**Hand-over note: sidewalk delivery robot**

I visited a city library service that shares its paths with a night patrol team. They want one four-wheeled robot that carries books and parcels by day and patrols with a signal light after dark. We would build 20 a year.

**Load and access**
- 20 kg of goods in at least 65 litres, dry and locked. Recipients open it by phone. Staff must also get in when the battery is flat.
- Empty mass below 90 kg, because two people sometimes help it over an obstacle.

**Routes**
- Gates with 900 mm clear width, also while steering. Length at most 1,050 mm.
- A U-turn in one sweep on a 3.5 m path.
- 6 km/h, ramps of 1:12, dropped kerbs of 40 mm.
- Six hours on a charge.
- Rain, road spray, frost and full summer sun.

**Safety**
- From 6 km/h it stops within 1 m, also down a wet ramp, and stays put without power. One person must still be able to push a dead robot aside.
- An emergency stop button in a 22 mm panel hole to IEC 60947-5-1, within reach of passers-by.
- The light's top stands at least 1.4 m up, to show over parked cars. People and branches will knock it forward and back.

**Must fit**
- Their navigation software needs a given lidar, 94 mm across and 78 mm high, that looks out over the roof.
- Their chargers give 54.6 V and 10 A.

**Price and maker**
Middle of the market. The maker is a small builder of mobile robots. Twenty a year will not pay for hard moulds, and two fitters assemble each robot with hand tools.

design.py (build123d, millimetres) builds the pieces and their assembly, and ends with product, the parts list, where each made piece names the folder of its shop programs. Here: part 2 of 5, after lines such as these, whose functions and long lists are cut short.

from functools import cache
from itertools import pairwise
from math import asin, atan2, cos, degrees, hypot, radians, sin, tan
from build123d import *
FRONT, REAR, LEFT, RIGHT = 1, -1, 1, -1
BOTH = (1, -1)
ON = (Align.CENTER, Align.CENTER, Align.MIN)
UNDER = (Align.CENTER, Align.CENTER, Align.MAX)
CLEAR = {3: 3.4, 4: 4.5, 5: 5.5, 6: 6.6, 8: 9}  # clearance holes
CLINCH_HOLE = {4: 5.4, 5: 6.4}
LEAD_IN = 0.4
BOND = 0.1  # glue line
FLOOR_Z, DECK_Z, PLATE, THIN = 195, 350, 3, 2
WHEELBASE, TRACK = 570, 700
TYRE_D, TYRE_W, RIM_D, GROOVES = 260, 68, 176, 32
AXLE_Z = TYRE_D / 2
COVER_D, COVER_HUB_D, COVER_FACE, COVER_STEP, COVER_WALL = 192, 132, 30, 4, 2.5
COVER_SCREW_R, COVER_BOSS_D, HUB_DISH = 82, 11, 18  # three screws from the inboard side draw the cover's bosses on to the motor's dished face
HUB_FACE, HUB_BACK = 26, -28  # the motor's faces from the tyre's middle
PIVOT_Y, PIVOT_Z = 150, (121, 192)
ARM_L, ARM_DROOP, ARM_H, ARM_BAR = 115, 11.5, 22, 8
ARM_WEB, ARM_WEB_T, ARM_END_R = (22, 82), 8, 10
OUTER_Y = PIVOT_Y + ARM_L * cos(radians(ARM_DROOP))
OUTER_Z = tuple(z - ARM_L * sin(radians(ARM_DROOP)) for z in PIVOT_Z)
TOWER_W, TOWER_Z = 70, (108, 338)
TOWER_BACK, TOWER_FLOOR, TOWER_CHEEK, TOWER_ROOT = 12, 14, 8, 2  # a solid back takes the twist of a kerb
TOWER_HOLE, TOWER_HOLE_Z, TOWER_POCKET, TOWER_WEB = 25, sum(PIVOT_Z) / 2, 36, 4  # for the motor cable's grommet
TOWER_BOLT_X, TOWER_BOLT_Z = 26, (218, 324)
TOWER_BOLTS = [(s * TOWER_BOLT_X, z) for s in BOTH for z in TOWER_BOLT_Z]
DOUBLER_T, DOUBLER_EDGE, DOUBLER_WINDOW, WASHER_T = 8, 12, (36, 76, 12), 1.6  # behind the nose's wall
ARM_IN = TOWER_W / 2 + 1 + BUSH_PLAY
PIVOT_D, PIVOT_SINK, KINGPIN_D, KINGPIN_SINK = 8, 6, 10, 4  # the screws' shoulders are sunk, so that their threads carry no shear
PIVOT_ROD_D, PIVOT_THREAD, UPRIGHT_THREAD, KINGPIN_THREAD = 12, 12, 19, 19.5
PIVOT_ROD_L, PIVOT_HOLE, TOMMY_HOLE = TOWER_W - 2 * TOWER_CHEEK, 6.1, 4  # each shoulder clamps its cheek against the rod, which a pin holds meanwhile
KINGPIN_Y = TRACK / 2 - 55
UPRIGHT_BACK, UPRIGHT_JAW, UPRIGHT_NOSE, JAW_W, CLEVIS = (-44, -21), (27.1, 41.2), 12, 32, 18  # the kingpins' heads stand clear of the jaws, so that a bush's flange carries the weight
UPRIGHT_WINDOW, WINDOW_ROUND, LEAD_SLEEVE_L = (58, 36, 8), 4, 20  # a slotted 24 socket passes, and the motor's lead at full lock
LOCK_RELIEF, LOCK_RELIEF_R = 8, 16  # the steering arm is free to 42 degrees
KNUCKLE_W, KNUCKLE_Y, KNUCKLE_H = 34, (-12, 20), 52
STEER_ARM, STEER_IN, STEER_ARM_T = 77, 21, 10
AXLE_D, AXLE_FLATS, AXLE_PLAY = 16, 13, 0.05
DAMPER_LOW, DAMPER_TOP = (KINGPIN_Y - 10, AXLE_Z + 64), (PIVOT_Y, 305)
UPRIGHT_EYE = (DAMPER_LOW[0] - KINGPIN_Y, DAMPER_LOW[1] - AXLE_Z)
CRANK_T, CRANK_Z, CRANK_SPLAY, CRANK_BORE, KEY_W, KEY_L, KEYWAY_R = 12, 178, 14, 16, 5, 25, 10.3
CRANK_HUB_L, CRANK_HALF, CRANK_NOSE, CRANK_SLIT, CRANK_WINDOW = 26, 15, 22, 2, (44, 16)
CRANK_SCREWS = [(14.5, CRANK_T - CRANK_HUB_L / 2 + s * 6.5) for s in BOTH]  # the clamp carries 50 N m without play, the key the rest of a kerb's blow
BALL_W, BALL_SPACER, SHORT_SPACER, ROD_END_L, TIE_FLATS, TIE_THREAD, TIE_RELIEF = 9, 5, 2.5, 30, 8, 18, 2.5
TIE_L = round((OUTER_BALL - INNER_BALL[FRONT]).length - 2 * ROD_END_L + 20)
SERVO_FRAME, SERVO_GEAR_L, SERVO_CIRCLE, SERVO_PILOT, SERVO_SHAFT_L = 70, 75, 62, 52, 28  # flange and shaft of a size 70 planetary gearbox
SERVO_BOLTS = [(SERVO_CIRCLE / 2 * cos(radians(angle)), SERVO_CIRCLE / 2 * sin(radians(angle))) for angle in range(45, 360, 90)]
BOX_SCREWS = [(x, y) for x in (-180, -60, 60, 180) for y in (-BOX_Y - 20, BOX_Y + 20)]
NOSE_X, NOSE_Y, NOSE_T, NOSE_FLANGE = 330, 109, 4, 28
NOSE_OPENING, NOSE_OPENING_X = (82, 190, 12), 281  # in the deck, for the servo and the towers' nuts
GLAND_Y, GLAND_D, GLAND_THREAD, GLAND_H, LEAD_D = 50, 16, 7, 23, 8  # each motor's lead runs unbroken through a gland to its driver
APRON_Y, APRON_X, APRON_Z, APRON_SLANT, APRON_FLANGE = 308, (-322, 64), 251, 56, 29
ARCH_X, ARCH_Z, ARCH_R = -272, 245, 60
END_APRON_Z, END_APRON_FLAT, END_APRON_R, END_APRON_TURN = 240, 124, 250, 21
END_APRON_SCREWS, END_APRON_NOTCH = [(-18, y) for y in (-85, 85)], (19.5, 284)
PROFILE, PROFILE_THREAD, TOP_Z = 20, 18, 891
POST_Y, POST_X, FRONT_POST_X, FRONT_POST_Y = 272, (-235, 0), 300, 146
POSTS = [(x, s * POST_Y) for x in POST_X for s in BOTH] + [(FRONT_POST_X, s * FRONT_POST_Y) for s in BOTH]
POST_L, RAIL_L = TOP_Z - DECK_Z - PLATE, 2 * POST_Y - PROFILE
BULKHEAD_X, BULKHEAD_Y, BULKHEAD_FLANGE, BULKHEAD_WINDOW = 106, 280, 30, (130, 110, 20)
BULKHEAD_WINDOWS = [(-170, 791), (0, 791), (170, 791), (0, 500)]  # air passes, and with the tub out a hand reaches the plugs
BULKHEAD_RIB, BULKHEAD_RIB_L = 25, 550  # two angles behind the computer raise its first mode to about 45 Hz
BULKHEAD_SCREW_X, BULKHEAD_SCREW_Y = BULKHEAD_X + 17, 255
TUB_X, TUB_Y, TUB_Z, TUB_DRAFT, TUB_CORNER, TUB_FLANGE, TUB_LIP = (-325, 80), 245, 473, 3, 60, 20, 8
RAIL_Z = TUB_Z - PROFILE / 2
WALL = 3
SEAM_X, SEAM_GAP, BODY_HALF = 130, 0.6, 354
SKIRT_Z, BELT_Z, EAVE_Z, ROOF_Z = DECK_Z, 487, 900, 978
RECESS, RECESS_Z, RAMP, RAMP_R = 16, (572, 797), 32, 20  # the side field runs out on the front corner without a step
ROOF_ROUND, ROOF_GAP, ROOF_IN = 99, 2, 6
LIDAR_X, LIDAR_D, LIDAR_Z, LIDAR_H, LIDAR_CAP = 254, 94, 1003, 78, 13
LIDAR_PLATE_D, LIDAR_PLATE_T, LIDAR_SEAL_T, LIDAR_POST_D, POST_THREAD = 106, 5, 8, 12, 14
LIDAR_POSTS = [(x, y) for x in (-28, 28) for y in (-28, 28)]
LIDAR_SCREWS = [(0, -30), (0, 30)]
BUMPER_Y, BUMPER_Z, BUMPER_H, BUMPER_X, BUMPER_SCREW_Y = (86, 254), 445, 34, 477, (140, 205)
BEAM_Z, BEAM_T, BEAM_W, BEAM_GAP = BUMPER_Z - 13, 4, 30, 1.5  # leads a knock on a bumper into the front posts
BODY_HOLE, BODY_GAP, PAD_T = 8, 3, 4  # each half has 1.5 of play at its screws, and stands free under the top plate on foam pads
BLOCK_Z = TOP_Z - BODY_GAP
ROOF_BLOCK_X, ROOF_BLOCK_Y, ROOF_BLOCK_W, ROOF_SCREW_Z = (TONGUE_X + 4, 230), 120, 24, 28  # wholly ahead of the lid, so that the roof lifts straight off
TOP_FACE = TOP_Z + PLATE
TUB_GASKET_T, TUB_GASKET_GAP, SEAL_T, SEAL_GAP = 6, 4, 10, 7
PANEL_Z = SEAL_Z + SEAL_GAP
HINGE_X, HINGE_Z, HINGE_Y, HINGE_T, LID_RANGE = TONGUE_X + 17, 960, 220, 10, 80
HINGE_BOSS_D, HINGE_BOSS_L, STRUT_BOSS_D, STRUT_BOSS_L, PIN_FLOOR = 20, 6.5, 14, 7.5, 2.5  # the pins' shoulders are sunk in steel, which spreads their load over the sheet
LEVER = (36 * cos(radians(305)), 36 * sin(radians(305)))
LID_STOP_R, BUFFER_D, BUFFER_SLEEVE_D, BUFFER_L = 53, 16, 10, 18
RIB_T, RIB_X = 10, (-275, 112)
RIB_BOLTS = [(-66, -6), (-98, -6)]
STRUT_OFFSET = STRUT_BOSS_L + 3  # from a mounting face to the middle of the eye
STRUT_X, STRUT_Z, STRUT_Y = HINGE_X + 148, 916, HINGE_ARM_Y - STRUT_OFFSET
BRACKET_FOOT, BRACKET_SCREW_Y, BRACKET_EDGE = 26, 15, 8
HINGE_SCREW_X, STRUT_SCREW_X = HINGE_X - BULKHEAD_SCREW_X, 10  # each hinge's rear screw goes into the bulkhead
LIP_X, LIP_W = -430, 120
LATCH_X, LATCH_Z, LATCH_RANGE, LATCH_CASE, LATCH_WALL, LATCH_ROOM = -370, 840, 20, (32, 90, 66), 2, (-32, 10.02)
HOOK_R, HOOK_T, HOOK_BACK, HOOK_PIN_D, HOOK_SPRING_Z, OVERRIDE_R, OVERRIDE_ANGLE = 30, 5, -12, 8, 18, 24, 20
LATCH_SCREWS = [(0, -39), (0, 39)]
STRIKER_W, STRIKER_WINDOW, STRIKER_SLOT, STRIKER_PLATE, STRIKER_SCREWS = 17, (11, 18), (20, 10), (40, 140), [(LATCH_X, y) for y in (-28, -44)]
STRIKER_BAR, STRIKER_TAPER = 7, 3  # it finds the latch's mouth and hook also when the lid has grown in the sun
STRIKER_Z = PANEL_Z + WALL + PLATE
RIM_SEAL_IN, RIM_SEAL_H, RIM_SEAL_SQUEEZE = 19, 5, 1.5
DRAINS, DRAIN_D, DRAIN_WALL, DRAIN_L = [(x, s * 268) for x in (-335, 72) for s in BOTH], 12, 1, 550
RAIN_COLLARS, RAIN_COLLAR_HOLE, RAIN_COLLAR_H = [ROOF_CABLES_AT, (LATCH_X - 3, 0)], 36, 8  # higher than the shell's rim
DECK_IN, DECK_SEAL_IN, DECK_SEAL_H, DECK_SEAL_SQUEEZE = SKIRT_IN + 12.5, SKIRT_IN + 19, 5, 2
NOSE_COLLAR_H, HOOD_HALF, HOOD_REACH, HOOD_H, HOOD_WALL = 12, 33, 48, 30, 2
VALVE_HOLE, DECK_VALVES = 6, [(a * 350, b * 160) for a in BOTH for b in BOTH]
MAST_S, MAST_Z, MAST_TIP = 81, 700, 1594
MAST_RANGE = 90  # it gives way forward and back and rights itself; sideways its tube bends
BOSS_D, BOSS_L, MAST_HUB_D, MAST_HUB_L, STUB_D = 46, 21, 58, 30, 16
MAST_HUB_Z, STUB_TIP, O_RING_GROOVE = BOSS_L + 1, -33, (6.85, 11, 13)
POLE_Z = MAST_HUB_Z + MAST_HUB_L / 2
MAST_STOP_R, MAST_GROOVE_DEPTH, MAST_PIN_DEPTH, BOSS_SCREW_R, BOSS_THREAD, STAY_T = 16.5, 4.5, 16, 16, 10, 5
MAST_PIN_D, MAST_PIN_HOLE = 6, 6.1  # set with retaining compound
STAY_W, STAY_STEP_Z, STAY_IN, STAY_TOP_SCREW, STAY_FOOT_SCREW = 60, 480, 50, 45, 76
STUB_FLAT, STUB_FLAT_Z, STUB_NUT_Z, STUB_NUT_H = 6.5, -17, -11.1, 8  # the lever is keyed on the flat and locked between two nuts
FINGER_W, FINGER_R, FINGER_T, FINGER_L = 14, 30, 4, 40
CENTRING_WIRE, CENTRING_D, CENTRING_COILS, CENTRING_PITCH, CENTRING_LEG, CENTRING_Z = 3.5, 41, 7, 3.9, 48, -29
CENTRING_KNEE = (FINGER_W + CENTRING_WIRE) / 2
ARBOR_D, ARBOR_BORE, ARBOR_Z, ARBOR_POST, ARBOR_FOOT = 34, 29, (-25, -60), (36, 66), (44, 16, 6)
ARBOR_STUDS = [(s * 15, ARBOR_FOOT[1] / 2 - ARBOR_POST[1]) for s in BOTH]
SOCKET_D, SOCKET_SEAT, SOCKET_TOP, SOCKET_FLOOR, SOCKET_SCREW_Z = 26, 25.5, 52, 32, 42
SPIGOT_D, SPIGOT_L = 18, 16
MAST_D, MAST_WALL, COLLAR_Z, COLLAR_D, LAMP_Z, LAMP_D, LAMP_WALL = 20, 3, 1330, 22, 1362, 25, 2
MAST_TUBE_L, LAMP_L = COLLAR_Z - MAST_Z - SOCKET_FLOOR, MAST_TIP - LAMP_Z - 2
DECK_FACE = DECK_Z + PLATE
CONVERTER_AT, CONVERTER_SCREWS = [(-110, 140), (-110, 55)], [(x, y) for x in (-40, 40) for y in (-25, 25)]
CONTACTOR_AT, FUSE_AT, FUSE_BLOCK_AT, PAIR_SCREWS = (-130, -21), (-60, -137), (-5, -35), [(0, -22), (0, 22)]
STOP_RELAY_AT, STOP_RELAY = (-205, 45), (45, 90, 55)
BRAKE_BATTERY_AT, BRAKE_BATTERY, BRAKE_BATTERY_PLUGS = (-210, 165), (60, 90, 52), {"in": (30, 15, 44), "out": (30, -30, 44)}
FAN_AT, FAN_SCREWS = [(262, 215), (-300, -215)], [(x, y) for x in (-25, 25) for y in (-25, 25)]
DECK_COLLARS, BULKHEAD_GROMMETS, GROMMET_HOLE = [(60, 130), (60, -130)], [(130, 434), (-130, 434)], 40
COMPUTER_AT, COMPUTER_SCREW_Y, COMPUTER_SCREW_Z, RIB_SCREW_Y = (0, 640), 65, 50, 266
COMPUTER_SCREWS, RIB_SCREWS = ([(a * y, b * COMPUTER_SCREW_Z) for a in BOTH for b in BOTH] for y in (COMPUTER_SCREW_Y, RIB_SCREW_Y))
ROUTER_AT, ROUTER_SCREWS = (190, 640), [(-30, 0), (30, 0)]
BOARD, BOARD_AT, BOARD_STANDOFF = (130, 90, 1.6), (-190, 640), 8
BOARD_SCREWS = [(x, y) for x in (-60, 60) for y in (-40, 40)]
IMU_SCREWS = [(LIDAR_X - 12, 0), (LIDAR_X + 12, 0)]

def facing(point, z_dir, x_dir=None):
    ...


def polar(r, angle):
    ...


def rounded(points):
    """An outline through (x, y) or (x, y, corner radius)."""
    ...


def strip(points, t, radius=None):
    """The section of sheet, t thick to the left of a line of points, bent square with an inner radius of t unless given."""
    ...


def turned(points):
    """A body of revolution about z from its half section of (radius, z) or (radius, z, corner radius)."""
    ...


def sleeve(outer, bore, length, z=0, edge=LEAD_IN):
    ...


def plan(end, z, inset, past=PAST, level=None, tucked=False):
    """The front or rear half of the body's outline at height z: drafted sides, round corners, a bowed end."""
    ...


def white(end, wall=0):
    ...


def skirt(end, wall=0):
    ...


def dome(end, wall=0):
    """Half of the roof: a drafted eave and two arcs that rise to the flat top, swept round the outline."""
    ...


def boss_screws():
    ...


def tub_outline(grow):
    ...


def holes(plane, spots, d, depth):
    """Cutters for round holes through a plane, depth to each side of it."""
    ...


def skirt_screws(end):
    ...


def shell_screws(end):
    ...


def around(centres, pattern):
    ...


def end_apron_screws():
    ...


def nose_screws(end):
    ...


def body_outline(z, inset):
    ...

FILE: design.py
def make_deck():
    with BuildPart() as part:
        with BuildSketch():
            add(body_outline(DECK_Z, DECK_IN))
            for d, spots in (
                (CLEAR[6], POSTS),
                (CLEAR[5], BOX_SCREWS + nose_screws(FRONT) + nose_screws(REAR) + bulkhead_nuts(False)),
                (BODY_HOLE, skirt_screws(FRONT) + skirt_screws(REAR)),
                (DRAIN_D + 2 * BOND, DRAINS),
                (CLINCH_HOLE[5], end_apron_screws()),
                (CLEAR[4], around(CONVERTER_AT, CONVERTER_SCREWS) + around([CONTACTOR_AT, FUSE_AT, FUSE_BLOCK_AT, STOP_RELAY_AT, BRAKE_BATTERY_AT], PAIR_SCREWS) + around(FAN_AT, FAN_SCREWS)),
                (RAIN_COLLAR_HOLE, DECK_COLLARS),
                (VALVE_HOLE, DECK_VALVES),
            ):
                with Locations(*spots):
                    Circle(d / 2, mode=Mode.SUBTRACT)
            with Locations(*[(end * NOSE_OPENING_X, 0) for end in BOTH]):
                RectangleRounded(*NOSE_OPENING, mode=Mode.SUBTRACT)
            with Locations(*FAN_AT):  # air slots, too narrow for a finger
                with PolarLocations(0, 4):
                    SlotArc(CenterArc((0, 0), 23, -27, 54), 9, mode=Mode.SUBTRACT)
        extrude(amount=PLATE)
    return part.part


def make_deck_seal():
    """As it lies along the deck's edge, pressed against the skirts."""
    with BuildPart() as part:
        for end in BOTH:
            with BuildPart(mode=Mode.PRIVATE) as half:
                extrude(plan(end, DECK_Z, 0, past=0, level=DECK_FACE, tucked=True), DECK_SEAL_H, dir=(0, 0, 1))
                add(skirt(end, WALL - DECK_SEAL_SQUEEZE), mode=Mode.INTERSECT)
            add(half.part)
        with BuildSketch(Plane.XY.offset(DECK_FACE)):
            add(body_outline(DECK_Z, DECK_SEAL_IN))
        extrude(amount=DECK_SEAL_H, mode=Mode.SUBTRACT)
    return part.part


def make_nose_collar():
    length, width, corner = NOSE_OPENING
    with BuildPart() as part:
        for grow, height in ((-0.2, -PLATE), (3, NOSE_COLLAR_H)):
            with BuildSketch():
                RectangleRounded(length + 2 * grow, width + 2 * grow, corner + grow)
                RectangleRounded(length - 4, width - 4, corner - 2, mode=Mode.SUBTRACT)
            extrude(amount=height)
        fillet(part.edges().group_by(Axis.Z)[-1], 2)
        chamfer(part.faces().sort_by(Axis.Z)[0].outer_wire().edges(), LEAD_IN)
    return part.part


def make_fan_hood():  # hangs under the deck, shut toward the wheel and the road and open toward the chassis
    def outline(half):
        return rounded([(-half, -HOOD_REACH), (half, -HOOD_REACH), (half, half, half - 27), (-half, half, half - 27)])

    with BuildPart() as part:
        extrude(outline(HOOD_HALF), HOOD_H, dir=(0, 0, -1))
        with BuildSketch():
            add(outline(HOOD_HALF - HOOD_WALL))
            with Locations(*FAN_SCREWS):
                Circle(7, mode=Mode.SUBTRACT)
        extrude(amount=HOOD_WALL - HOOD_H, mode=Mode.SUBTRACT)
        add(holes(Plane.XY, FAN_SCREWS, CLEAR[4], HOOD_H), mode=Mode.SUBTRACT)
    return part.part


def make_side_apron(hand):
    (rear, front), t = APRON_X, THIN
    with BuildPart() as part:
        with BuildSketch(Plane.YZ.offset(rear)):
            add(strip([(hand * APRON_Y, APRON_Z), (hand * APRON_Y, DECK_Z), (hand * (APRON_Y - APRON_FLANGE), DECK_Z)][::hand], t))
        extrude(amount=front - rear)
        with BuildSketch(Plane.XZ):
            add(rounded([(front, DECK_Z - 10), (front - APRON_SLANT, APRON_Z, 0), (front, APRON_Z)]))
            with Locations((ARCH_X, ARCH_Z)):
                Circle(ARCH_R)
            with Locations((rear, APRON_Z)):
                Rectangle(20, 2 * 28)
        extrude(amount=2 * APRON_Y, both=True, mode=Mode.SUBTRACT)
        add(holes(Plane.XY.offset(DECK_Z), skirt_screws(REAR), BODY_HOLE, t), mode=Mode.SUBTRACT)
    return part.part


def make_left_apron():
    return make_side_apron(LEFT)


def make_right_apron():
    return make_side_apron(RIGHT)


def make_end_apron():
    t, flat, r = THIN, END_APRON_FLAT, END_APRON_R
    with BuildPart() as part:
        with BuildSketch(Plane.XY.offset(END_APRON_Z)):
            with BuildLine():
                for s in BOTH:
                    outer = JernArc((0, s * flat), (0, s), r, s * END_APRON_TURN)
                    inner = JernArc((-t, s * flat), (0, s), r - t, s * END_APRON_TURN)
                    tip = (outer % 1) * 6
                    Polyline(outer @ 1, outer @ 1 + tip, inner @ 1 + tip, inner @ 1)
                Line((0, flat), (0, -flat))
                Line((-t, flat), (-t, -flat))
            make_face()
        extrude(amount=DECK_Z - END_APRON_Z - 1, dir=(0, 0, 1))
        with Locations((0, 0, DECK_Z)):
            Box(10, 2 * flat - 16, 2 * (2 * t + 3), mode=Mode.SUBTRACT)  # bend reliefs
        turn, z = END_APRON_NOTCH
        with Locations(*[Pos(-r, s * flat, z) * Rot(0, 0, s * turn) * Pos(r, s * 20) for s in BOTH]):
            Box(40, 40, DECK_Z - z, align=ON, mode=Mode.SUBTRACT)
        with BuildSketch(Plane.XZ):
            add(strip([(0, DECK_Z - 20), (0, DECK_Z), (-APRON_FLANGE, DECK_Z)], t))
        extrude(amount=flat - 11, both=True)
        add(holes(Plane.XY.offset(DECK_Z), END_APRON_SCREWS, CLEAR[5], t), mode=Mode.SUBTRACT)
    return part.part


# ---------------------------------------------------------------- suspension and steering


def tower_blank():
    (low, high), eye = TOWER_Z, DAMPER_TOP[1]
    back, edge, top = NOSE_Y + TOWER_BACK, PIVOT_Y + 12, PIVOT_Z[1] + 12
    with BuildPart() as part:
        with BuildSketch(Plane.YZ):
            add(rounded([(NOSE_Y, low), (edge, low, 12), (edge, top, 12), (back, top, 6.5), (back, high), (NOSE_Y, high)]))
        extrude(amount=TOWER_W / 2, both=True)
        with BuildSketch(Plane.YZ):  # lug for the damper
            add(rounded([(NOSE_Y, top), (back, top), (back, eye - 43, 6.5), (edge, eye - 7, 11), (edge, eye + 11, 11), (back, eye + 23, 6.5), (back, high), (NOSE_Y, high)]))
        extrude(amount=JAW_W / 2, both=True)
    return part.part


def make_suspension_tower():
    half, pivots = TOWER_W / 2, [(PIVOT_Y, z) for z in PIVOT_Z]
    with BuildPart() as part:
        add(tower_blank())
        for width, z in zip((PIVOT_ROD_L, CLEVIS), TOWER_Z):
            with BuildSketch(Plane((0, NOSE_Y + TOWER_FLOOR, z))):
                RectangleRounded(width, 60, TOWER_ROOT, align=(Align.CENTER, Align.MIN))
            extrude(amount=sum(TOWER_Z) / 2 - z, mode=Mode.SUBTRACT)
        for s in BOTH:
            with Locations(*[facing((s * half, y, z), (s, 0, 0)) for y, z in pivots]):
                CounterBoreHole(PIVOT_HOLE / 2, PIVOT_D / 2, PIVOT_SINK, TOWER_CHEEK)
        add(holes(Plane.YZ, [DAMPER_TOP], 8.2, JAW_W), mode=Mode.SUBTRACT)
        add(holes(Plane.XZ.offset(-NOSE_Y), TOWER_BOLTS, CLEAR[8], TOWER_BACK), mode=Mode.SUBTRACT)
        with Locations(facing((0, NOSE_Y + TOWER_FLOOR, TOWER_HOLE_Z), (0, 1, 0))):
            CounterBoreHole(TOWER_HOLE / 2, TOWER_POCKET / 2, TOWER_FLOOR - TOWER_WEB, TOWER_FLOOR)
    return part.part


def make_tower_doubler():  # the nose's wall is clamped between it and the tower
    low, high = TOWER_BOLT_Z
    with BuildPart() as part:
        with BuildSketch():
            with Locations((0, (low + high) / 2)):
                RectangleRounded(2 * (TOWER_BOLT_X + DOUBLER_EDGE), high - low + 2 * DOUBLER_EDGE, DOUBLER_EDGE - 2)
                RectangleRounded(*DOUBLER_WINDOW, mode=Mode.SUBTRACT)
            with Locations(*TOWER_BOLTS):
                Circle(CLEAR[8] / 2, mode=Mode.SUBTRACT)
        extrude(amount=DOUBLER_T)
    return part.part


def wishbone_plan():
    with BuildSketch() as outline:
        with Locations((0, ARM_L / 2)):
            Rectangle(2 * (ARM_IN + ARM_BAR), ARM_L + ARM_H)
        with Locations((0, ARM_WEB[0] - 50), (0, ARM_WEB[1] + 50)):
            RectangleRounded(2 * ARM_IN, 100, 6.5, mode=Mode.SUBTRACT)
    return outline.sketch


def make_wishbone():
    h = ARM_H / 2
    with BuildPart() as part:
        extrude(wishbone_plan(), h, both=True)
        with Locations((0, ARM_L / 2, ARM_WEB_T / 2 + h), (0, ARM_L / 2, -ARM_WEB_T / 2 - h)):
            Box(2 * ARM_IN, 2 * ARM_L, ARM_H, mode=Mode.SUBTRACT)
        fillet(part.edges().filter_by(Axis.X).filter_by(lambda e: abs(e.center().Z) > h - 0.1), ARM_END_R)
        for s in BOTH:
            with Locations(Plane.YZ.offset(s * ARM_IN) * Rot(90 + 90 * s, 0, 0)):
                with Locations((0, 0), (ARM_L, 0)):
                    CounterSinkHole(10 / 2, 10 / 2 + LEAD_IN, ARM_BAR, 90)  # H7 for the bushes
    return part.part


def upright_pivots():
    return [(OUTER_Y - KINGPIN_Y, z - AXLE_Z) for z in OUTER_Z]


def upright_blank():
    (back, face), (jaw, jaw_top), nose_y = UPRIGHT_BACK, UPRIGHT_JAW, UPRIGHT_NOSE
    eye, top = UPRIGHT_EYE, upright_pivots()[1][1] + 11
    with BuildPart() as part:
        with BuildSketch(Plane.YZ):
            add(rounded([(back, -jaw_top, 10), (nose_y, -jaw_top, 3), (nose_y, -jaw), (face, -jaw, 5.5), (face, jaw, 5.5), (nose_y, jaw), (nose_y, jaw_top + 4, 3), (eye[0] + 11, eye[1] + 11, 10), (face, eye[1] + 11, 10), (face, top, 5.5), (back, top, 10)]))
        extrude(amount=TOWER_W / 2, both=True)
        with Locations(*[(s * (JAW_W / 2 + 20), face + 40, 0) for s in BOTH]):
            Box(40, 80, 200, mode=Mode.SUBTRACT)
        with Locations(*[(s * (JAW_W / 2 + 20), face, top + 20) for s in BOTH]):
            Box(40, 80, 40, mode=Mode.SUBTRACT)
        with Locations(*[(s * (JAW_W / 2 + 20), face - LOCK_RELIEF + LOCK_RELIEF_R, 0) for s in BOTH]):
            Cylinder(LOCK_RELIEF_R, 40, rotation=(0, 90, 0), mode=Mode.SUBTRACT)
    return part.part


def make_upright():
    (back, face), jaw_top = UPRIGHT_BACK, UPRIGHT_JAW[1]
    with BuildPart() as part:
        add(upright_blank())
        with Locations((0, 0, jaw_top)):
            Box(CLEVIS, 100, 50, align=ON, mode=Mode.SUBTRACT)
        with BuildSketch(Plane.XZ.offset(-back)):  # window for the axle nut and cable
            RectangleRounded(*UPRIGHT_WINDOW)
        extrude(amount=back - face, mode=Mode.SUBTRACT)
        fillet(part.faces().sort_by(Axis.Y)[0].inner_wires()[0].edges(), WINDOW_ROUND)
        Cylinder(12 / 2, 2 * jaw_top, mode=Mode.SUBTRACT)  # H7 for the kingpin bushes
        add(holes(Plane.YZ, [UPRIGHT_EYE], 8.2, JAW_W), mode=Mode.SUBTRACT)
        for s in BOTH:
            with Locations(*[facing((s * TOWER_W / 2, y, z), (s, 0, 0)) for y, z in upright_pivots()]):
                CounterBoreHole(6 / 2, PIVOT_D / 2, PIVOT_SINK, UPRIGHT_THREAD)
                Hole(5 / 2, UPRIGHT_THREAD + 4)
    return part.part


def axle_section(play):
    with BuildSketch() as section:
        Circle(AXLE_D / 2 + play)
        Rectangle(2 * AXLE_D, AXLE_FLATS + 2 * play, mode=Mode.INTERSECT)
    return section.sketch


def knuckle_blank():
    half, (back, face) = KNUCKLE_W / 2, KNUCKLE_Y
    tip = (-STEER_ARM, -STEER_IN)
    with BuildPart() as part:
        with BuildSketch():
            add(rounded([(half, back, 4), (half, face, 2), (-half, face, 2), (-half, back, 4)]))
        extrude(amount=KNUCKLE_H / 2, both=True, dir=(0, 0, 1))
        with BuildSketch():
            add(rounded([(0, face), (tip[0] + 14, face, 24), (tip[0] - 13, tip[1] - 5, 9), (tip[0] + 5, tip[1] - 13, 9), (tip[0] + 22, 3, 8), (-half, 3, 5.5), (-half, -5), (0, -5)]))
        extrude(amount=STEER_ARM_T / 2, both=True, dir=(0, 0, 1))
    return part.part


def make_knuckle():  # symmetric about its arm, so that it serves left and right
    with BuildPart() as part:
        add(knuckle_blank())
        with BuildSketch(Plane.XZ):
            add(axle_section(AXLE_PLAY))
        extrude(amount=KNUCKLE_W, both=True, mode=Mode.SUBTRACT)
        with Locations((-STEER_ARM, -STEER_IN)):
            Hole(6.1 / 2)
        Hole(6.8 / 2)
        for s in BOTH:
            with Locations(facing((0, 0, s * KNUCKLE_H / 2), (0, 0, s))):
                CounterBoreHole(8 / 2, KINGPIN_D / 2, KINGPIN_SINK, KINGPIN_THREAD)
    return part.part


def rod_with_tapped_ends(d, length, thread, depth):
    r, t, core = d / 2, thread / 2, {5: 4.2, 6: 5}[thread] / 2
    drilled = depth + 4
    end = [(0, drilled + 0.6 * core), (core, drilled), (core, depth), (t, depth), (t, 0), (r - LEAD_IN, 0), (r, LEAD_IN)]
    return turned(end + [(x, length - z) for x, z in end[::-1]])


def make_pivot_rod():
    with BuildPart() as part:
        add(rod_with_tapped_ends(PIVOT_ROD_D, PIVOT_ROD_L, 6, PIVOT_THREAD))
        add(holes(Plane.XZ, [(0, PIVOT_ROD_L / 2)], TOMMY_HOLE, PIVOT_ROD_D), mode=Mode.SUBTRACT)
    return part.part


def make_ball_spacer():  # narrow, so that the rod end can tilt
    return sleeve(9, 6.2, BALL_SPACER, edge=0.3)


def make_short_spacer():
    return sleeve(9, 6.2, SHORT_SPACER, edge=0.3)


def tie_rod_section():
    r, shoulder = TIE_FLATS / 2, TIE_THREAD + TIE_RELIEF
    end = [(0, 0), (2.3, 0), (3, 0.7), (3, TIE_THREAD), (2.3, TIE_THREAD), (2.3, shoulder), (r - 0.3, shoulder), (r + 0.7, shoulder + 1)]
    return end + [(x, TIE_L - z) for x, z in end[::-1]]


def make_tie_rod():  # M6, right-hand at z = 0 and left-hand at the other end: a turn of the hexagon alters the toe by 1.5 degrees
    with BuildPart() as part:
        with BuildSketch():
            RegularPolygon(TIE_FLATS / 2, 6, major_radius=False)
        extrude(amount=TIE_L)
        add(turned(tie_rod_section()), mode=Mode.INTERSECT)
    return part.part


def crank_outline(nose, half, corner):
    x, y = -STEER_ARM - 10, CRANK_SPLAY + 10
    return rounded([(nose, -half, corner), (nose, half, corner), (-half, half, 20), (x, y, 9), (x, -y, 9), (-half, -half, 20)])


def crank_blank():
    half, nose = CRANK_HALF, CRANK_NOSE
    with BuildPart() as part:
        with BuildSketch():
            add(crank_outline(nose, half, 2))
            with Locations((-0.6 * STEER_ARM, 0)):
                SlotOverall(*CRANK_WINDOW, mode=Mode.SUBTRACT)
        extrude(amount=CRANK_T, dir=(0, 0, 1))
        with BuildSketch():
            add(rounded([(nose, -half, 2), (nose, half, 2), (-half, half, 10), (-half, -half, 10)]))
        extrude(amount=CRANK_HUB_L - CRANK_T, dir=(0, 0, -1))
    return part.part


def crank_screw_places():
    return [facing((x, CRANK_HALF, z), (0, 1, 0)) for x, z in CRANK_SCREWS]


def make_steering_crank():
    with BuildPart() as part:
        add(crank_blank())
        with BuildSketch():
            Circle(CRANK_BORE / 2)
            Rectangle(KEYWAY_R, KEY_W, align=(Align.MAX, Align.CENTER))  # DIN 6885 keyway
            Rectangle(CRANK_NOSE, CRANK_SLIT, align=(Align.MIN, Align.CENTER))
            with Locations(*[(-STEER_ARM, s * CRANK_SPLAY) for s in BOTH]):
                Circle(6 / 2)
        extrude(amount=CRANK_HUB_L, both=True, mode=Mode.SUBTRACT)
        with Locations(*crank_screw_places()):
            CounterBoreHole(6 / 2, CLEAR[6] / 2, CRANK_HALF, 2 * CRANK_HALF)
    return part.part


def make_toe_anchor():  # holds the rear tie rods where a second servo's crank would be
    with BuildPart() as part:
        with BuildSketch():
            add(crank_outline(SERVO_CIRCLE / 2, SERVO_CIRCLE / 2, 10))
            with Locations(*SERVO_BOLTS):
                Circle(5 / 2, mode=Mode.SUBTRACT)
            with Locations(*[(-STEER_ARM, s * CRANK_SPLAY) for s in BOTH]):
                Circle(6 / 2, mode=Mode.SUBTRACT)
            with Locations((-25, 0)):
                SlotOverall(70, 20, mode=Mode.SUBTRACT)
        extrude(amount=CRANK_T, dir=(0, 0, 1))
    return part.part


# ---------------------------------------------------------------- upper frame


def profile_points():
    """20 x 20 slot profile, slot 6."""
    h = PROFILE / 2
    side = [(h - 0.6, -h), (h, 0.6 - h), (h, -3.1), (h - 1.8, -3.1), (h - 1.8, -5.5), (h - 3.1, -5.5), (4.2, -2.8), (4.2, 2.8), (h - 3.1, 5.5), (h - 1.8, 5.5), (h - 1.8, 3.1), (h, 3.1)]
    return [(round(x * c - y * s, 2), round(x * s + y * c, 2)) for c, s in ((1, 0), (0, 1), (-1, 0), (0, -1)) for x, y in side]


def profile_bar(length):
    with BuildPart() as part:
        with BuildSketch():
            Polygon(*profile_points(), align=None)
            Circle(5 / 2, mode=Mode.SUBTRACT)
        extrude(amount=length)
        with Locations((0, 0, 0), (0, 0, length)):
            Cylinder(6 / 2, 2 * PROFILE_THREAD, mode=Mode.SUBTRACT)
    return part.part


def make_frame_post():
    with BuildPart() as part:
        add(profile_bar(POST_L))
        add(holes(Plane.XZ, [(0, RAIL_Z - DECK_FACE)], 6.1, PROFILE), mode=Mode.SUBTRACT)
    return part.part


def make_tub_rail():
    return profile_bar(RAIL_L)


def bulkhead_nuts(top):
    """On top: two under the hinges, then two under the front roof."""
    rows = [s * y for y in (HINGE_Y + BRACKET_SCREW_Y, ROOF_BLOCK_Y) for s in BOTH] if top else [BULKHEAD_SCREW_Y, 0, -BULKHEAD_SCREW_Y]
    return [(BULKHEAD_SCREW_X, y) for y in rows]

def make_bulkhead():
    x, tip, wall, relief = BULKHEAD_X, BULKHEAD_X + BULKHEAD_FLANGE, Plane.YZ.offset(BULKHEAD_X), 2 * THIN + 1
    with BuildPart() as part:
        with BuildSketch(Plane.XZ):
            add(strip([(tip, TOP_Z), (x, TOP_Z), (x, DECK_FACE), (tip, DECK_FACE)], THIN))
        extrude(amount=BULKHEAD_Y - relief, both=True)
        with BuildSketch(Plane.XY.offset(DECK_FACE + relief)):
            add(strip([(tip, BULKHEAD_Y), (x, BULKHEAD_Y), (x, -BULKHEAD_Y), (tip, -BULKHEAD_Y)], THIN))
        extrude(amount=POST_L - 2 * relief, dir=(0, 0, 1))
        add(holes(Plane.XY.offset(TOP_Z), bulkhead_nuts(True), CLINCH_HOLE[5], THIN), mode=Mode.SUBTRACT)
        add(holes(Plane.XY.offset(DECK_FACE), bulkhead_nuts(False), CLINCH_HOLE[5], THIN), mode=Mode.SUBTRACT)
        add(holes(wall, around([COMPUTER_AT], COMPUTER_SCREWS) + around([ROUTER_AT], ROUTER_SCREWS) + around([COMPUTER_AT], RIB_SCREWS), CLEAR[4], THIN), mode=Mode.SUBTRACT)
        add(holes(wall, around([BOARD_AT], BOARD_SCREWS), 4.2, THIN), mode=Mode.SUBTRACT)
        add(holes(wall, BULKHEAD_GROMMETS, GROMMET_HOLE, THIN), mode=Mode.SUBTRACT)
        with BuildSketch(wall):
            with Locations(*BULKHEAD_WINDOWS):
                RectangleRounded(*BULKHEAD_WINDOW)
        extrude(amount=THIN, mode=Mode.SUBTRACT)
    return part.part


def bulkhead_rib_holes():
    return [(BULKHEAD_RIB / 2 + THIN, BULKHEAD_RIB_L / 2 + s * y) for y in (COMPUTER_SCREW_Y, RIB_SCREW_Y) for s in BOTH]


def make_bulkhead_rib():
    leg = BULKHEAD_RIB
    with BuildPart() as part:
        with BuildSketch():
            Polygon((0, 0), (leg, 0), (leg, THIN), (THIN, THIN), (THIN, leg), (0, leg), align=None)
        extrude(amount=BULKHEAD_RIB_L)
        add(holes(Plane.XZ, bulkhead_rib_holes(), CLEAR[4], THIN), mode=Mode.SUBTRACT)
    return part.part


def make_bumper_beam():
    post, floor = FRONT_POST_X + PROFILE / 2, Plane.XY.offset(BEAM_Z)
    room = floor.to_local_coords(section(skirt(FRONT, WALL + BEAM_GAP), floor))
    with BuildPart() as part:
        with BuildSketch(floor):
            add(room)
            add(Pos(-BEAM_W, 0) * room, mode=Mode.SUBTRACT)
            with Locations(*[(post + 20, s * FRONT_POST_Y) for s in BOTH]):
                Rectangle(90, BEAM_W, align=(Align.MIN, Align.CENTER))
            Rectangle(2 * BUMPER_X, 2 * BUMPER_Y[1], mode=Mode.INTERSECT)
        extrude(amount=BEAM_T, dir=(0, 0, 1))
        with BuildSketch(*[Plane.XZ.offset(s * FRONT_POST_Y) for s in BOTH]):
            add(strip([(post, RAIL_Z + 10), (post, BEAM_Z), (post + 20, BEAM_Z)], BEAM_T))
        extrude(amount=BEAM_W / 2, both=True)
        add(holes(Plane.YZ.offset(post), [(s * FRONT_POST_Y, RAIL_Z) for s in BOTH], CLEAR[6], BEAM_T), mode=Mode.SUBTRACT)
    return part.part


def hinge_bracket_places():
    return [Pos(HINGE_X, hand * HINGE_Y, TOP_FACE) * Rot(0, 0, 90 - 90 * hand) for hand in BOTH]


def strut_bracket_places():
    return [Pos(STRUT_X, hand * (STRUT_Y - STRUT_OFFSET), TOP_FACE) * Rot(0, 0, 90 + 90 * hand) for hand in BOTH]


def bracket_screws():
    """Those that go into the top plate."""
    struts = [tuple((at * Pos(s * STRUT_SCREW_X, BRACKET_SCREW_Y)).position)[:2] for at in strut_bracket_places() for s in BOTH]
    return struts + [(HINGE_X + HINGE_SCREW_X, hand * (HINGE_Y + BRACKET_SCREW_Y)) for hand in BOTH]


def make_top_plate():
    with BuildPart() as part:
        with BuildSketch():
            add(body_outline(TOP_Z, 13))
            add(tub_outline(TUB_LIP + 0.5), mode=Mode.SUBTRACT)
            for d, spots in (
                (CLEAR[6], POSTS),
                (CLEAR[5], bulkhead_nuts(True) + around([(LIDAR_X, 0)], LIDAR_POSTS) + around([(LATCH_X, 0)], LATCH_SCREWS)),
                (BODY_HOLE, shell_screws(FRONT) + shell_screws(REAR)),
                (CLINCH_HOLE[5], bracket_screws()),
                (CLEAR[4], IMU_SCREWS),
                (RAIN_COLLAR_HOLE, RAIN_COLLARS),
                (DRAIN_D + 2 * BOND, DRAINS),
            ):
                with Locations(*spots):
                    Circle(d / 2, mode=Mode.SUBTRACT)
        extrude(amount=PLATE)
    return part.part


def make_rim_seal():
    """As it lies along the top plate's edge, its lip against the shell."""
    with BuildPart() as part:
        for end in BOTH:
            with BuildPart(mode=Mode.PRIVATE) as half:
                extrude(plan(end, TOP_Z, 0, past=0, level=TOP_FACE), RIM_SEAL_H, dir=(0, 0, 1))
                add(white(end, WALL - RIM_SEAL_SQUEEZE), mode=Mode.INTERSECT)
            add(half.part)
        with BuildSketch(Plane.XY.offset(TOP_FACE)):
            add(body_outline(TOP_Z, RIM_SEAL_IN))
        extrude(amount=RIM_SEAL_H, mode=Mode.SUBTRACT)
    return part.part


def make_rain_collar():
    r, bore = RAIN_COLLAR_HOLE / 2 - 0.2, RAIN_COLLAR_HOLE / 2 - 2
    return turned([(bore, -PLATE), (r - LEAD_IN, -PLATE), (r, LEAD_IN - PLATE), (r, 0), (r + 3, 0), (r + 3, RAIN_COLLAR_H, 2), (bore, RAIN_COLLAR_H, 2)])


def make_drain_tube():
    return tube(DRAIN_D, DRAIN_WALL, DRAIN_L)


def make_roof_bracket():
    x = ROOF_BLOCK_X[0]
    with BuildPart() as part:
        with BuildSketch(Plane.XZ):
            add(strip([(BULKHEAD_SCREW_X - BRACKET_EDGE, 0), (x, 0), (x, ROOF_SCREW_Z + 10)], PLATE))
        extrude(amount=ROOF_BLOCK_W / 2, both=True)
        with BuildSketch(Plane.YZ.offset(x)):
            with Locations((0, ROOF_SCREW_Z)):
                SlotOverall(CLEAR[5] + 4, CLEAR[5])
        extrude(amount=-PLATE, mode=Mode.SUBTRACT)
        add(holes(Plane.XY, [(BULKHEAD_SCREW_X, 0)], CLEAR[5], PLATE), mode=Mode.SUBTRACT)
    return part.part


def make_lidar_post():
    return rod_with_tapped_ends(LIDAR_POST_D, LIDAR_Z - LIDAR_PLATE_T - TOP_FACE, 5, POST_THREAD)


def make_lidar_plate():
    with BuildPart() as part:
        with BuildSketch():
            Circle(LIDAR_PLATE_D / 2)
            Circle(24 / 2, mode=Mode.SUBTRACT)
            with Locations(*LIDAR_SCREWS):
                Circle(CLEAR[5] / 2, mode=Mode.SUBTRACT)
        extrude(amount=LIDAR_PLATE_T)
        with Locations(*[(x, y, LIDAR_PLATE_T) for x, y in LIDAR_POSTS]):
            CounterSinkHole(CLEAR[5] / 2, 11.4 / 2, counter_sink_angle=90)
    return part.part


def make_lidar_seal():
    with BuildPart() as part:
        with BuildSketch():
            Circle(LIDAR_PLATE_D / 2)
            Circle(LIDAR_D / 2 - 2, mode=Mode.SUBTRACT)  # it hugs the lidar
        extrude(amount=LIDAR_SEAL_T)
    return part.part


# ---------------------------------------------------------------- lid


def tub_seal(thickness, width):
    with BuildPart() as part:
        with BuildSketch():
            add(tub_outline(TUB_LIP + 1 + width))
            add(tub_outline(TUB_LIP + 1), mode=Mode.SUBTRACT)
        extrude(amount=thickness)
    return part.part


def make_lid_seal():  # soft closed-cell EPDM foam, 5 kPa at its 30 per cent of squeeze: 50 N at the latch
    return tub_seal(SEAL_T, 10)


def make_tub_gasket():  # the same foam, drawn down by the tub's screws; it follows the tub as that warms
    return tub_seal(TUB_GASKET_T, 12)


def make_lid_panel():
    with BuildPart() as part:
        with BuildSketch():
            add(plan(REAR, EAVE_Z, ROOF_IN + WALL - 0.1, past=RIB_X[1] - SEAM_X, level=0))
            with Locations((LATCH_X, 0)):
                RectangleRounded(*STRIKER_SLOT, 1, mode=Mode.SUBTRACT)
            with Locations(*STRIKER_SCREWS):
                Circle(CLEAR[4] / 2, mode=Mode.SUBTRACT)
        extrude(amount=WALL, dir=(0, 0, 1))
    return part.part


def make_finger_lip():
    low, root = EAVE_Z + ROOF_GAP, LIP_X + 28
    with BuildPart() as part:
        with BuildSketch(Plane.XZ):
            add(rounded([(LIP_X, low, 2), (root, low), (root, low + 20), (LIP_X, low + 5, 3)]))
        extrude(amount=LIP_W / 2, both=True)
        with BuildSketch(Plane((root, 0, low))):
            RectangleRounded(2 * (root - LIP_X) + 1, LIP_W, 14)
        extrude(amount=20, mode=Mode.INTERSECT)
        add(dome(REAR, -BOND), mode=Mode.SUBTRACT)
    return part.part


def make_lid_rib():
    """Drawn from the hinge's axis."""
    (rear, front), low, high = [x - HINGE_X for x in RIB_X], PANEL_Z + WALL - HINGE_Z, ROOF_Z - WALL - BOND - HINGE_Z
    with BuildPart() as part:
        with BuildSketch():
            add(rounded([(rear, low), (front, low), (front, high, 3), (rear, high, 3)]))
            with Locations(*[(rear + 56 + 104 * k, (low + high) / 2) for k in range(3)]):
                RectangleRounded(80, high - low - 24, 12, mode=Mode.SUBTRACT)
            with Locations(*RIB_BOLTS):
                Circle(CLEAR[5] / 2, mode=Mode.SUBTRACT)
        extrude(amount=RIB_T, dir=(0, 0, 1))
    return part.part


def make_hinge_arm():
    """A gooseneck that swings clear of the front roof; its tail meets the buffer when the lid is open."""
    tail, reach = BUFFER_D / 2 - LID_STOP_R * cos(radians(LID_RANGE)), LID_STOP_R + 7
    with BuildPart() as part:
        with BuildSketch():
            add(rounded([(-11, 11, 10), (-11, -9, 4), (-20, -23, 4), (-31, -9, 12), (-34, 8, 4), (-112, 8, 5), (-112, -22, 5), (-58, -26, 20), (-26, -45, 25), (26, -37, 8), (38, tail, 6), (reach, tail, 3), (reach, 11, 3)]))
            Circle(10 / 2, mode=Mode.SUBTRACT)
            with Locations(LEVER):
                Circle(5 / 2, mode=Mode.SUBTRACT)
            with Locations(*RIB_BOLTS):
                Circle(CLEAR[5] / 2, mode=Mode.SUBTRACT)
        extrude(amount=HINGE_T, dir=(0, 0, 1))
    return part.part


def pin_boss(d, length, pin):
    """A seat for the shoulder of an ISO 7379 screw."""
    r, seat, hole = d / 2, pin / 2, SHOULDER_SCREW[pin][0] / 2 + 0.05
    return turned([(hole, 0), (r - LEAD_IN, 0), (r, LEAD_IN), (r, length - LEAD_IN), (r - LEAD_IN, length), (seat + LEAD_IN, length), (seat, length - LEAD_IN), (seat, PIN_FLOOR), (hole, PIN_FLOOR)])


def make_hinge_boss():
    return pin_boss(HINGE_BOSS_D, HINGE_BOSS_L, 8)


def make_strut_boss():
    return pin_boss(STRUT_BOSS_D, STRUT_BOSS_L, 6)


def angle_bracket(screw_x, pin_z, top, pins):
    half = screw_x + BRACKET_EDGE
    with BuildPart() as part:
        with BuildSketch(Plane.YZ):
            add(strip([(0, pin_z + top), (0, 0), (BRACKET_FOOT, 0)], PLATE))
        extrude(amount=half, both=True)
        with BuildSketch(Plane.XZ):
            add(rounded([(-half, 0), (half, 0), (half, 15), (top, pin_z + top, top - 2), (-top, pin_z + top, top - 2), (-half, 15)]))
        extrude(amount=BRACKET_FOOT, both=True, mode=Mode.INTERSECT)
        for d, z in pins:
            add(holes(Plane.XZ, [(0, z)], d, PLATE), mode=Mode.SUBTRACT)
        add(holes(Plane.XY, [(s * screw_x, BRACKET_SCREW_Y) for s in BOTH], CLEAR[5], PLATE), mode=Mode.SUBTRACT)
    return part.part


def make_hinge_bracket():
    z = HINGE_Z - TOP_FACE
    return angle_bracket(HINGE_SCREW_X, z, 10, [(6, z), (CLEAR[5], z - LID_STOP_R)])


def make_strut_bracket():
    z = STRUT_Z - TOP_FACE
    return angle_bracket(STRUT_SCREW_X, z, 8, [(5, z)])


def make_striker():
    """It hangs through the lid's panel, its foot on the plate."""
    bar, half = LATCH_Z + HOOK_R, STRIKER_W / 2
    tip = bar - STRIKER_BAR
    with BuildPart() as part:
        with BuildSketch(Plane.YZ):
            add(strip([(PLATE / 2, tip), (PLATE / 2, STRIKER_Z + PLATE), (STRIKER_SCREWS[1][1] - 8, STRIKER_Z + PLATE)], PLATE))
        extrude(amount=half, both=True)
        with BuildSketch(Plane.XZ):
            with Locations((0, bar + STRIKER_WINDOW[1] / 2)):
                RectangleRounded(*STRIKER_WINDOW, 1)
            for s in BOTH:
                add(rounded([(s * half, bar), (s * half, tip), (s * (half - STRIKER_TAPER), tip)]))
        extrude(amount=PLATE, both=True, mode=Mode.SUBTRACT)
        add(holes(Plane.XY.offset(STRIKER_Z), [(0, y) for _, y in STRIKER_SCREWS], CLINCH_HOLE[4], PLATE), mode=Mode.SUBTRACT)
    return part.part


def make_striker_plate():  # spreads the latch's pull over the lid's panel
    with BuildPart() as part:
        with BuildSketch():
            RectangleRounded(*STRIKER_PLATE, 6)
            RectangleRounded(*STRIKER_SLOT, 1, mode=Mode.SUBTRACT)
            with Locations(*[(0, y) for _, y in STRIKER_SCREWS]):
                Circle(CLEAR[4] / 2, mode=Mode.SUBTRACT)
        extrude(amount=PLATE)
    return part.part


# ---------------------------------------------------------------- mast


def make_mast_boss():
    r, bore = BOSS_D / 2, 18 / 2
    with BuildPart() as part:
        add(turned([(bore, 0), (r - LEAD_IN, 0), (r, LEAD_IN), (r, BOSS_L - 1), (r - 1, BOSS_L), (bore + LEAD_IN, BOSS_L), (bore, BOSS_L - LEAD_IN)]))
        with BuildSketch(Plane.XY.offset(BOSS_L)):  # stop groove
            SlotArc(CenterArc((0, 0), MAST_STOP_R, -90.8 - MAST_RANGE, 2 * MAST_RANGE + 1.6), MAST_PIN_D + 0.5)
        extrude(amount=-MAST_GROOVE_DEPTH, mode=Mode.SUBTRACT)
        with Locations(*boss_screws()):
            Cylinder(4 / 2, 2 * BOSS_THREAD, mode=Mode.SUBTRACT)
            Cylinder(3.3 / 2, 2 * (BOSS_THREAD + 3), mode=Mode.SUBTRACT)
    return part.part


def stay_screw_places():
    """Where the boss's screws enter the stay, z toward their heads."""
    return [facing((x, -RECESS - WALL - STAY_T, MAST_Z + z), (0, -1, 0)) for x, z in boss_screws()]


def mast_stay_blank():
    face, wall = -RECESS - WALL, Plane.XZ.offset(RECESS + WALL)
    line = [(-STAY_FOOT_SCREW - 13, DECK_FACE), (-STAY_IN, DECK_FACE), (-STAY_IN, STAY_STEP_Z), (face, STAY_STEP_Z), (face, BLOCK_Z), (-STAY_TOP_SCREW - 13, BLOCK_Z)]
    with BuildPart() as part:
        with BuildSketch(Plane.YZ):
            add(strip(line, STAY_T, 1.5 * STAY_T))
        extrude(amount=STAY_W / 2, both=True)
        add(holes(wall, [(0, MAST_Z)], STUB_D + 0.5, STAY_T), mode=Mode.SUBTRACT)
        add(holes(wall, around([(0, MAST_Z)], boss_screws()), CLEAR[4], STAY_T), mode=Mode.SUBTRACT)
        add(holes(wall, around([(0, MAST_Z)], ARBOR_STUDS), 4, STAY_T), mode=Mode.SUBTRACT)
        for inset, z in ((STAY_FOOT_SCREW, DECK_FACE), (STAY_TOP_SCREW, BLOCK_Z)):
            add(holes(Plane.XY.offset(z), [(0, -inset)], CLINCH_HOLE[5], STAY_T), mode=Mode.SUBTRACT)
    return part.part


def make_mast_stay():  # leads the mast's loads past the shell into deck and top plate
    with BuildPart() as part:
        add(mast_stay_blank())
        with Locations(*stay_screw_places()):
            CounterSinkHole(CLEAR[4] / 2, 9.2 / 2, STAY_T, 90)
    return part.part


def make_mast_hub():
    r, stub, back, face = MAST_HUB_D / 2, STUB_D / 2 - 0.02, MAST_HUB_Z, MAST_HUB_Z + MAST_HUB_L
    middle, tip, (root, low, high) = POLE_Z, STUB_TIP, O_RING_GROOVE
    with BuildPart() as part:
        add(turned([(4, tip), (stub - 1, tip), (stub, tip + 1), (stub, low), (root, low), (root, high), (stub, high), (stub, back), (r - 1.5, back), (r, back + 1.5), (r, face - 2), (r - 2, face), (0, face), (0, middle + 4 + 2.4), (4, middle + 4)]))
        with Locations(facing((0, SOCKET_SEAT, middle), (0, 1, 0))):
            Cylinder(SOCKET_D / 2, 10, align=ON, mode=Mode.SUBTRACT)
            Cylinder(SPIGOT_D / 2, SPIGOT_L + 1, align=UNDER, mode=Mode.SUBTRACT)
            Cylinder(8 / 2, SOCKET_SEAT, align=UNDER, mode=Mode.SUBTRACT)
        with Locations((*polar(MAST_STOP_R, -90), back)):
            Cylinder(MAST_PIN_HOLE / 2, MAST_PIN_DEPTH, align=ON, mode=Mode.SUBTRACT)
        with Locations((0, STUB_FLAT, STUB_FLAT_Z)):
            Box(STUB_D, STUB_D, -tip, align=(Align.CENTER, Align.MIN, Align.MAX), mode=Mode.SUBTRACT)
    return part.part


def make_mast_lever():  # its finger stands between the legs of the centring spring, and carries one of them along
    with BuildPart() as part:
        with BuildSketch(Plane.YZ):
            add(strip([(0, 0), (-FINGER_R - FINGER_T, 0), (-FINGER_R - FINGER_T, -FINGER_L)], FINGER_T))
        extrude(amount=FINGER_W / 2, both=True)
        Cylinder(STUB_D, FINGER_T, align=UNDER)
        with BuildSketch():
            Circle(STUB_D / 2 + 0.15)
            with Locations((0, STUB_FLAT + 0.15)):
                Rectangle(STUB_D, STUB_D, align=(Align.CENTER, Align.MIN), mode=Mode.SUBTRACT)
        extrude(amount=-FINGER_T, mode=Mode.SUBTRACT)
    return part.part


def centring_legs():
    """The tips of the spring's legs, which cross and press on finger and post from both sides."""
    return Vector(-CENTRING_KNEE, -CENTRING_LEG, CENTRING_Z - CENTRING_COILS * CENTRING_PITCH), Vector(CENTRING_KNEE, -CENTRING_LEG, CENTRING_Z)


def make_centring_spring():
    (first, last), r, bend = centring_legs(), CENTRING_D / 2, CENTRING_KNEE
    with BuildPart() as part:
        with BuildLine() as path:
            coil = Helix(CENTRING_PITCH, last.Z - first.Z, r, center=(0, 0, first.Z), mode=Mode.PRIVATE).rotate(Axis.Z, -90)
            add(coil)
            for tip, end in ((first, coil @ 0), (last, coil @ 1)):
                knee = TangentArc(end, (tip.X, -r - bend, tip.Z), tangent=(tip.X, 0, 0))
                Line(knee @ 1, tip)
        with BuildSketch(Plane(first, z_dir=(0, 1, 0))):
            Circle(CENTRING_WIRE / 2)
        sweep(path=path.wire())
    return part.part


def make_spring_arbor():  # carries the centring spring, whose legs rest on its post
    (mouth, roof_z), (near, far), (width, length, t), back = ARBOR_Z, ARBOR_POST, ARBOR_FOOT, -WALL - STAY_T
    with BuildPart() as part:
        with BuildSketch(Plane.XY.offset(roof_z)):
            Circle(CENTRING_D / 2 + 3)
            Rectangle(FINGER_W, far, align=(Align.CENTER, Align.MAX))
            Circle(12 / 2, mode=Mode.SUBTRACT)  # for the lamp's lead
        extrude(amount=-t)
        add(sleeve(ARBOR_D, ARBOR_BORE, mouth - roof_z + 1, roof_z - 1, 1))
        with Locations((0, -(near + far) / 2, back)):
            Box(FINGER_W, far - near, back - roof_z, align=UNDER)
        with BuildSketch(Plane((0, length / 2 - far, back))):
            RectangleRounded(width, length, 4)
        extrude(amount=-t)
        add(holes(Plane.XY.offset(back), ARBOR_STUDS, CLEAR[4], t), mode=Mode.SUBTRACT)
    return part.part


def make_mast_socket():
    r, spigot, bore, foot = SOCKET_D / 2 - 0.1, SPIGOT_D / 2 - 0.03, MAST_D / 2 + 0.1, SOCKET_SEAT - SPIGOT_L
    with BuildPart() as part:
        add(turned([(4, foot), (spigot - 0.5, foot), (spigot, foot + 1), (spigot, SOCKET_SEAT), (r, SOCKET_SEAT), (r, SOCKET_TOP - 0.6), (r - 0.6, SOCKET_TOP), (bore + LEAD_IN, SOCKET_TOP), (bore, SOCKET_TOP - LEAD_IN), (bore, SOCKET_FLOOR), (4, SOCKET_FLOOR)]))
        with Locations(facing((r, 0, SOCKET_SCREW_Z), (1, 0, 0))):
            Hole(3 / 2, 6)
    return part.part


def tube(d, wall, length):
    with BuildPart() as part:
        with BuildSketch():
            Circle(d / 2)
            Circle(d / 2 - wall, mode=Mode.SUBTRACT)
        extrude(amount=length)
    return part.part


def make_mast_tube():
    return tube(MAST_D, MAST_WALL, MAST_TUBE_L)


def make_lamp_tube():
    return tube(LAMP_D, LAMP_WALL, LAMP_L)


def make_lamp_collar():
    low, high, r, top = MAST_D / 2 - MAST_WALL - 0.15, LAMP_D / 2 - LAMP_WALL - 0.15, COLLAR_D / 2, LAMP_Z - COLLAR_Z
    return turned([(5, -20), (low - 0.5, -20), (low, -19.5), (low, 0), (r, 0), (r, top), (high, top), (high, top + 11.5), (high - 0.5, top + 12), (5, top + 12)])


def make_lamp_cap():
    r, spigot = LAMP_D / 2, LAMP_D / 2 - LAMP_WALL - 0.15
    return turned([(0, -6), (spigot - 0.5, -6), (spigot, -5.5), (spigot, 0), (r, 0), (r, 1.4), (r - 0.6, 2), (0, 2)])


def make_power_board():
    with BuildPart() as part:
        with BuildSketch():
            RectangleRounded(*BOARD[:2], 3)
            with Locations(*BOARD_SCREWS):
                Circle(3.2 / 2, mode=Mode.SUBTRACT)
        extrude(amount=BOARD[2])
    return part.part


# ---------------------------------------------------------------- standard parts

CAP_HEAD = {4: (7, 4), 6: (10, 6), 8: (13, 8)}
BUTTON_HEAD = {3: (5.7, 1.65), 4: (7.6, 2.2), 5: (9.5, 2.75), 6: (10.5, 3.3), 8: (14, 4.4)}
SHOULDER_SCREW = {6: (5, 9.5, 10, 4.5), 8: (6, 11, 13, 5.5), 10: (8, 13, 16, 7)}  # ISO 7379: thread, its length, head, its height
PITCH = {3: 0.5, 4: 0.7, 5: 0.8, 6: 1, 8: 1.25}


def socketed(section, top, key, depth):
    with BuildPart() as part:
        add(turned(section))
        with BuildSketch(Plane.XY.offset(top)):
            RegularPolygon(key / 2, 6, major_radius=False)
        extrude(amount=-depth, mode=Mode.SUBTRACT)
    return part.part


def shank(d, length):
    return [(0, -length), (0.4 * d, -length), (d / 2, 0.1 * d - length)]


def make_button_screw(d, length):
    head, k = BUTTON_HEAD[d]
    return socketed([*shank(d, length), (d / 2, 0), (head / 2, 0), (head / 2, 0.15 * k), (0.38 * head, 0.7 * k), (0.39 * d, k), (0, k)], k, 0.6 * d, 0.6 * k)


def make_cap_screw(d, length):
    head, k = CAP_HEAD[d]
    return socketed([*shank(d, length), (d / 2, 0), (head / 2, 0), (head / 2, 0.9 * k), (0.45 * head, k), (0, k)], k, 0.77 * d, 0.55 * k)


def make_sunk_screw(d, length):
    return socketed([*shank(d, length), (d / 2, -0.62 * d), (1.12 * d, 0), (0, 0)], 0, 0.6 * d, 0.4 * d)


def make_set_screw(d, length):
    return socketed([*shank(d, length), (d / 2, 0), (0, 0)], 0, 0.5 * d, 0.4 * d)


def make_tapping_screw():
    return socketed([(0, -16), (0.4, -16), (2.1, -12.6), (2.1, 0), (4, 0), (4, 2), (2.6, 3.5), (0, 3.5)], 3.5, 2.5, 2)


def make_shoulder_screw(d, length):
    m, b, head, k = SHOULDER_SCREW[d]
    neck, r = 0.38 * m, d / 2 - 0.02
    return socketed([*shank(m, b), (m / 2, -2.6), (neck, -2.6), (neck, 0), (r, 0), (r, length), (head / 2, length), (head / 2, length + k - 0.5), (head / 2 - 0.5, length + k), (0, length + k)], length + k, d / 2, 0.6 * k)


def make_nut(d, flats, height, collar=0):
    with BuildPart() as part:
        with BuildSketch():
            RegularPolygon(flats / 2, 6, major_radius=False)
        extrude(amount=height)
        if collar:
            Cylinder(0.46 * flats, height + collar, align=ON)
        Hole(d / 2)
    return part.part


def make_clinch_nut(d, body):
    return turned([(d / 2, -0.9), (CLINCH_HOLE[d] / 2, -0.9), (CLINCH_HOLE[d] / 2, 0), (body / 2, 0), (body / 2, 2), (d / 2, 2)])


def make_ring(outer, bore, height, z=0):
    return turned([(bore / 2, z), (outer / 2, z), (outer / 2, z + height), (bore / 2, z + height)])


def make_pin(d, length):
    return turned([(0, 0), (d / 2 - 0.4, 0), (d / 2, 0.4), (d / 2, length - 0.4), (d / 2 - 0.4, length), (0, length)])


def make_bush(bore, flange, length):
    r = bore / 2
    return turned([(r, 1 - length), (r + 0.6, 1 - length), (r + 1, 1.8 - length), (r + 1, 0), (flange / 2, 0), (flange / 2, 1), (r, 1)])


def make_o_ring():
    with BuildPart() as part:
        Torus((13 + 1.5) / 2, 1.5 / 2)
    return part.part


def make_disc_spring():
    return turned([(31.5 / 2, 0), (31.5 / 2, 0.8), (16.3 / 2, 1.85), (16.3 / 2, 1.05)])


def make_grommet(hole, t):
    r = hole / 2
    return turned([(r - 4, 2.2), (r + 4, 2.2, 1), (r + 4, 0), (r, 0), (r, -t), (r + 1.5, -t), (r + 1.5, -t - 2.2, 1), (r - 4, -t - 2.2)])


def make_cable_gland():
    r = GLAND_D / 2
    with BuildPart() as part:
        add(turned([(0, -GLAND_THREAD), (r, -GLAND_THREAD), (r, 7), (9.1, 7), (9.1, GLAND_H, 3.5), (0, GLAND_H)]))
        for z, height in ((0, 5.5), (6.5, 8)):
            with Locations((0, 0, z)):
                add(make_nut(LEAD_D, 19, height))
        Hole(LEAD_D / 2)
    return part.part


def make_drain_valve(t):  # a rubber duckbill, its slit shut
    r = VALVE_HOLE / 2
    with BuildPart() as part:
        add(turned([(r - 1, 0.8), (r + 1.2, 0.8), (r + 1.2, 0), (r, 0), (r, -t), (r + 0.7, -t), (r - 0.2, -t - 2), (r - 0.2, -t - 8), (0, -t - 8), (0, -t - 6), (r - 1, -t - 2)]))
        with BuildSketch(Plane.XZ):
            for s in BOTH:
                add(rounded([(s * r, -t - 2), (s * r, -t - 8), (s * 0.6, -t - 8)]))
        extrude(amount=r, both=True, mode=Mode.SUBTRACT)
    return part.part


def make_slot_nut():
    with BuildPart() as part:
        with BuildSketch(Plane.YZ):
            Polygon((-5, 0), (-5, -1.2), (-2.7, -3.6), (2.7, -3.6), (5, -1.2), (5, 0), (2.9, 0), (2.9, 1.2), (-2.9, 1.2), (-2.9, 0), align=None)
        extrude(amount=6, both=True)
        Hole(5 / 2)
    return part.part


def make_rod_end():
    with BuildPart() as part:
        Cylinder(9, 6.75, rotation=(90, 0, 0))
        with Locations((0, 0, -ROD_END_L)):
            Cylinder(5, ROD_END_L - 7.7, align=ON)
            add(make_nut(6, 11, 5))
            Cylinder(3, 12, align=ON, mode=Mode.SUBTRACT)
        Sphere(6.38, mode=Mode.SUBTRACT)
    return part.part


def make_rod_end_ball():
    with BuildPart() as part:
        Sphere(6.35)
        Box(13, BALL_W, 13, mode=Mode.INTERSECT)
        Cylinder(3, BALL_W, rotation=(90, 0, 0), mode=Mode.SUBTRACT)
    return part.part


# ---------------------------------------------------------------- hub motor wheel, bought whole; z points outward from the tyre's middle

AXLE_SHOULDER = KINGPIN_Y + KNUCKLE_Y[1] - TRACK / 2
AXLE_TIP = AXLE_SHOULDER - (KNUCKLE_Y[1] - KNUCKLE_Y[0]) - 9


def make_tyre():
    r, w, rim = TYRE_D / 2, TYRE_W / 2, RIM_D / 2
    bead = [(rim + 4, HUB_FACE - 3), (rim + 4, HUB_FACE - 0.2), (COVER_D / 2 + 0.5, HUB_FACE - 0.2), (COVER_D / 2 + 1, COVER_FACE)]
    with BuildPart() as part:
        with BuildSketch(Plane.XZ):
            with BuildLine():
                Polyline(*[(x, -z) for x, z in bead[::-1]], (rim, 3 - HUB_FACE), (rim, HUB_DISH - 3), (rim + 4, HUB_DISH - 3), *bead[1:])
                for s in BOTH:
                    ThreePointArc((bead[-1][0], s * COVER_FACE), (r - 24, s * w), (r - 12, s * (w - 6)))
                ThreePointArc((r - 12, w - 6), (r, 0), (r - 12, 6 - w))
            make_face()
        revolve(axis=Axis.Z)
        grooves = [Rot(0, 0, 360 / GROOVES * (k + (s > 0) / 2)) * Pos(r - 2.5, 0, s * 17) * Rot(0, -s * 24, 0) * Rot(s * 32, 0, 0) for k in range(GROOVES) for s in BOTH]
        with Locations(*grooves):
            Box(10, 2.6, 34, mode=Mode.SUBTRACT)
    return part.part
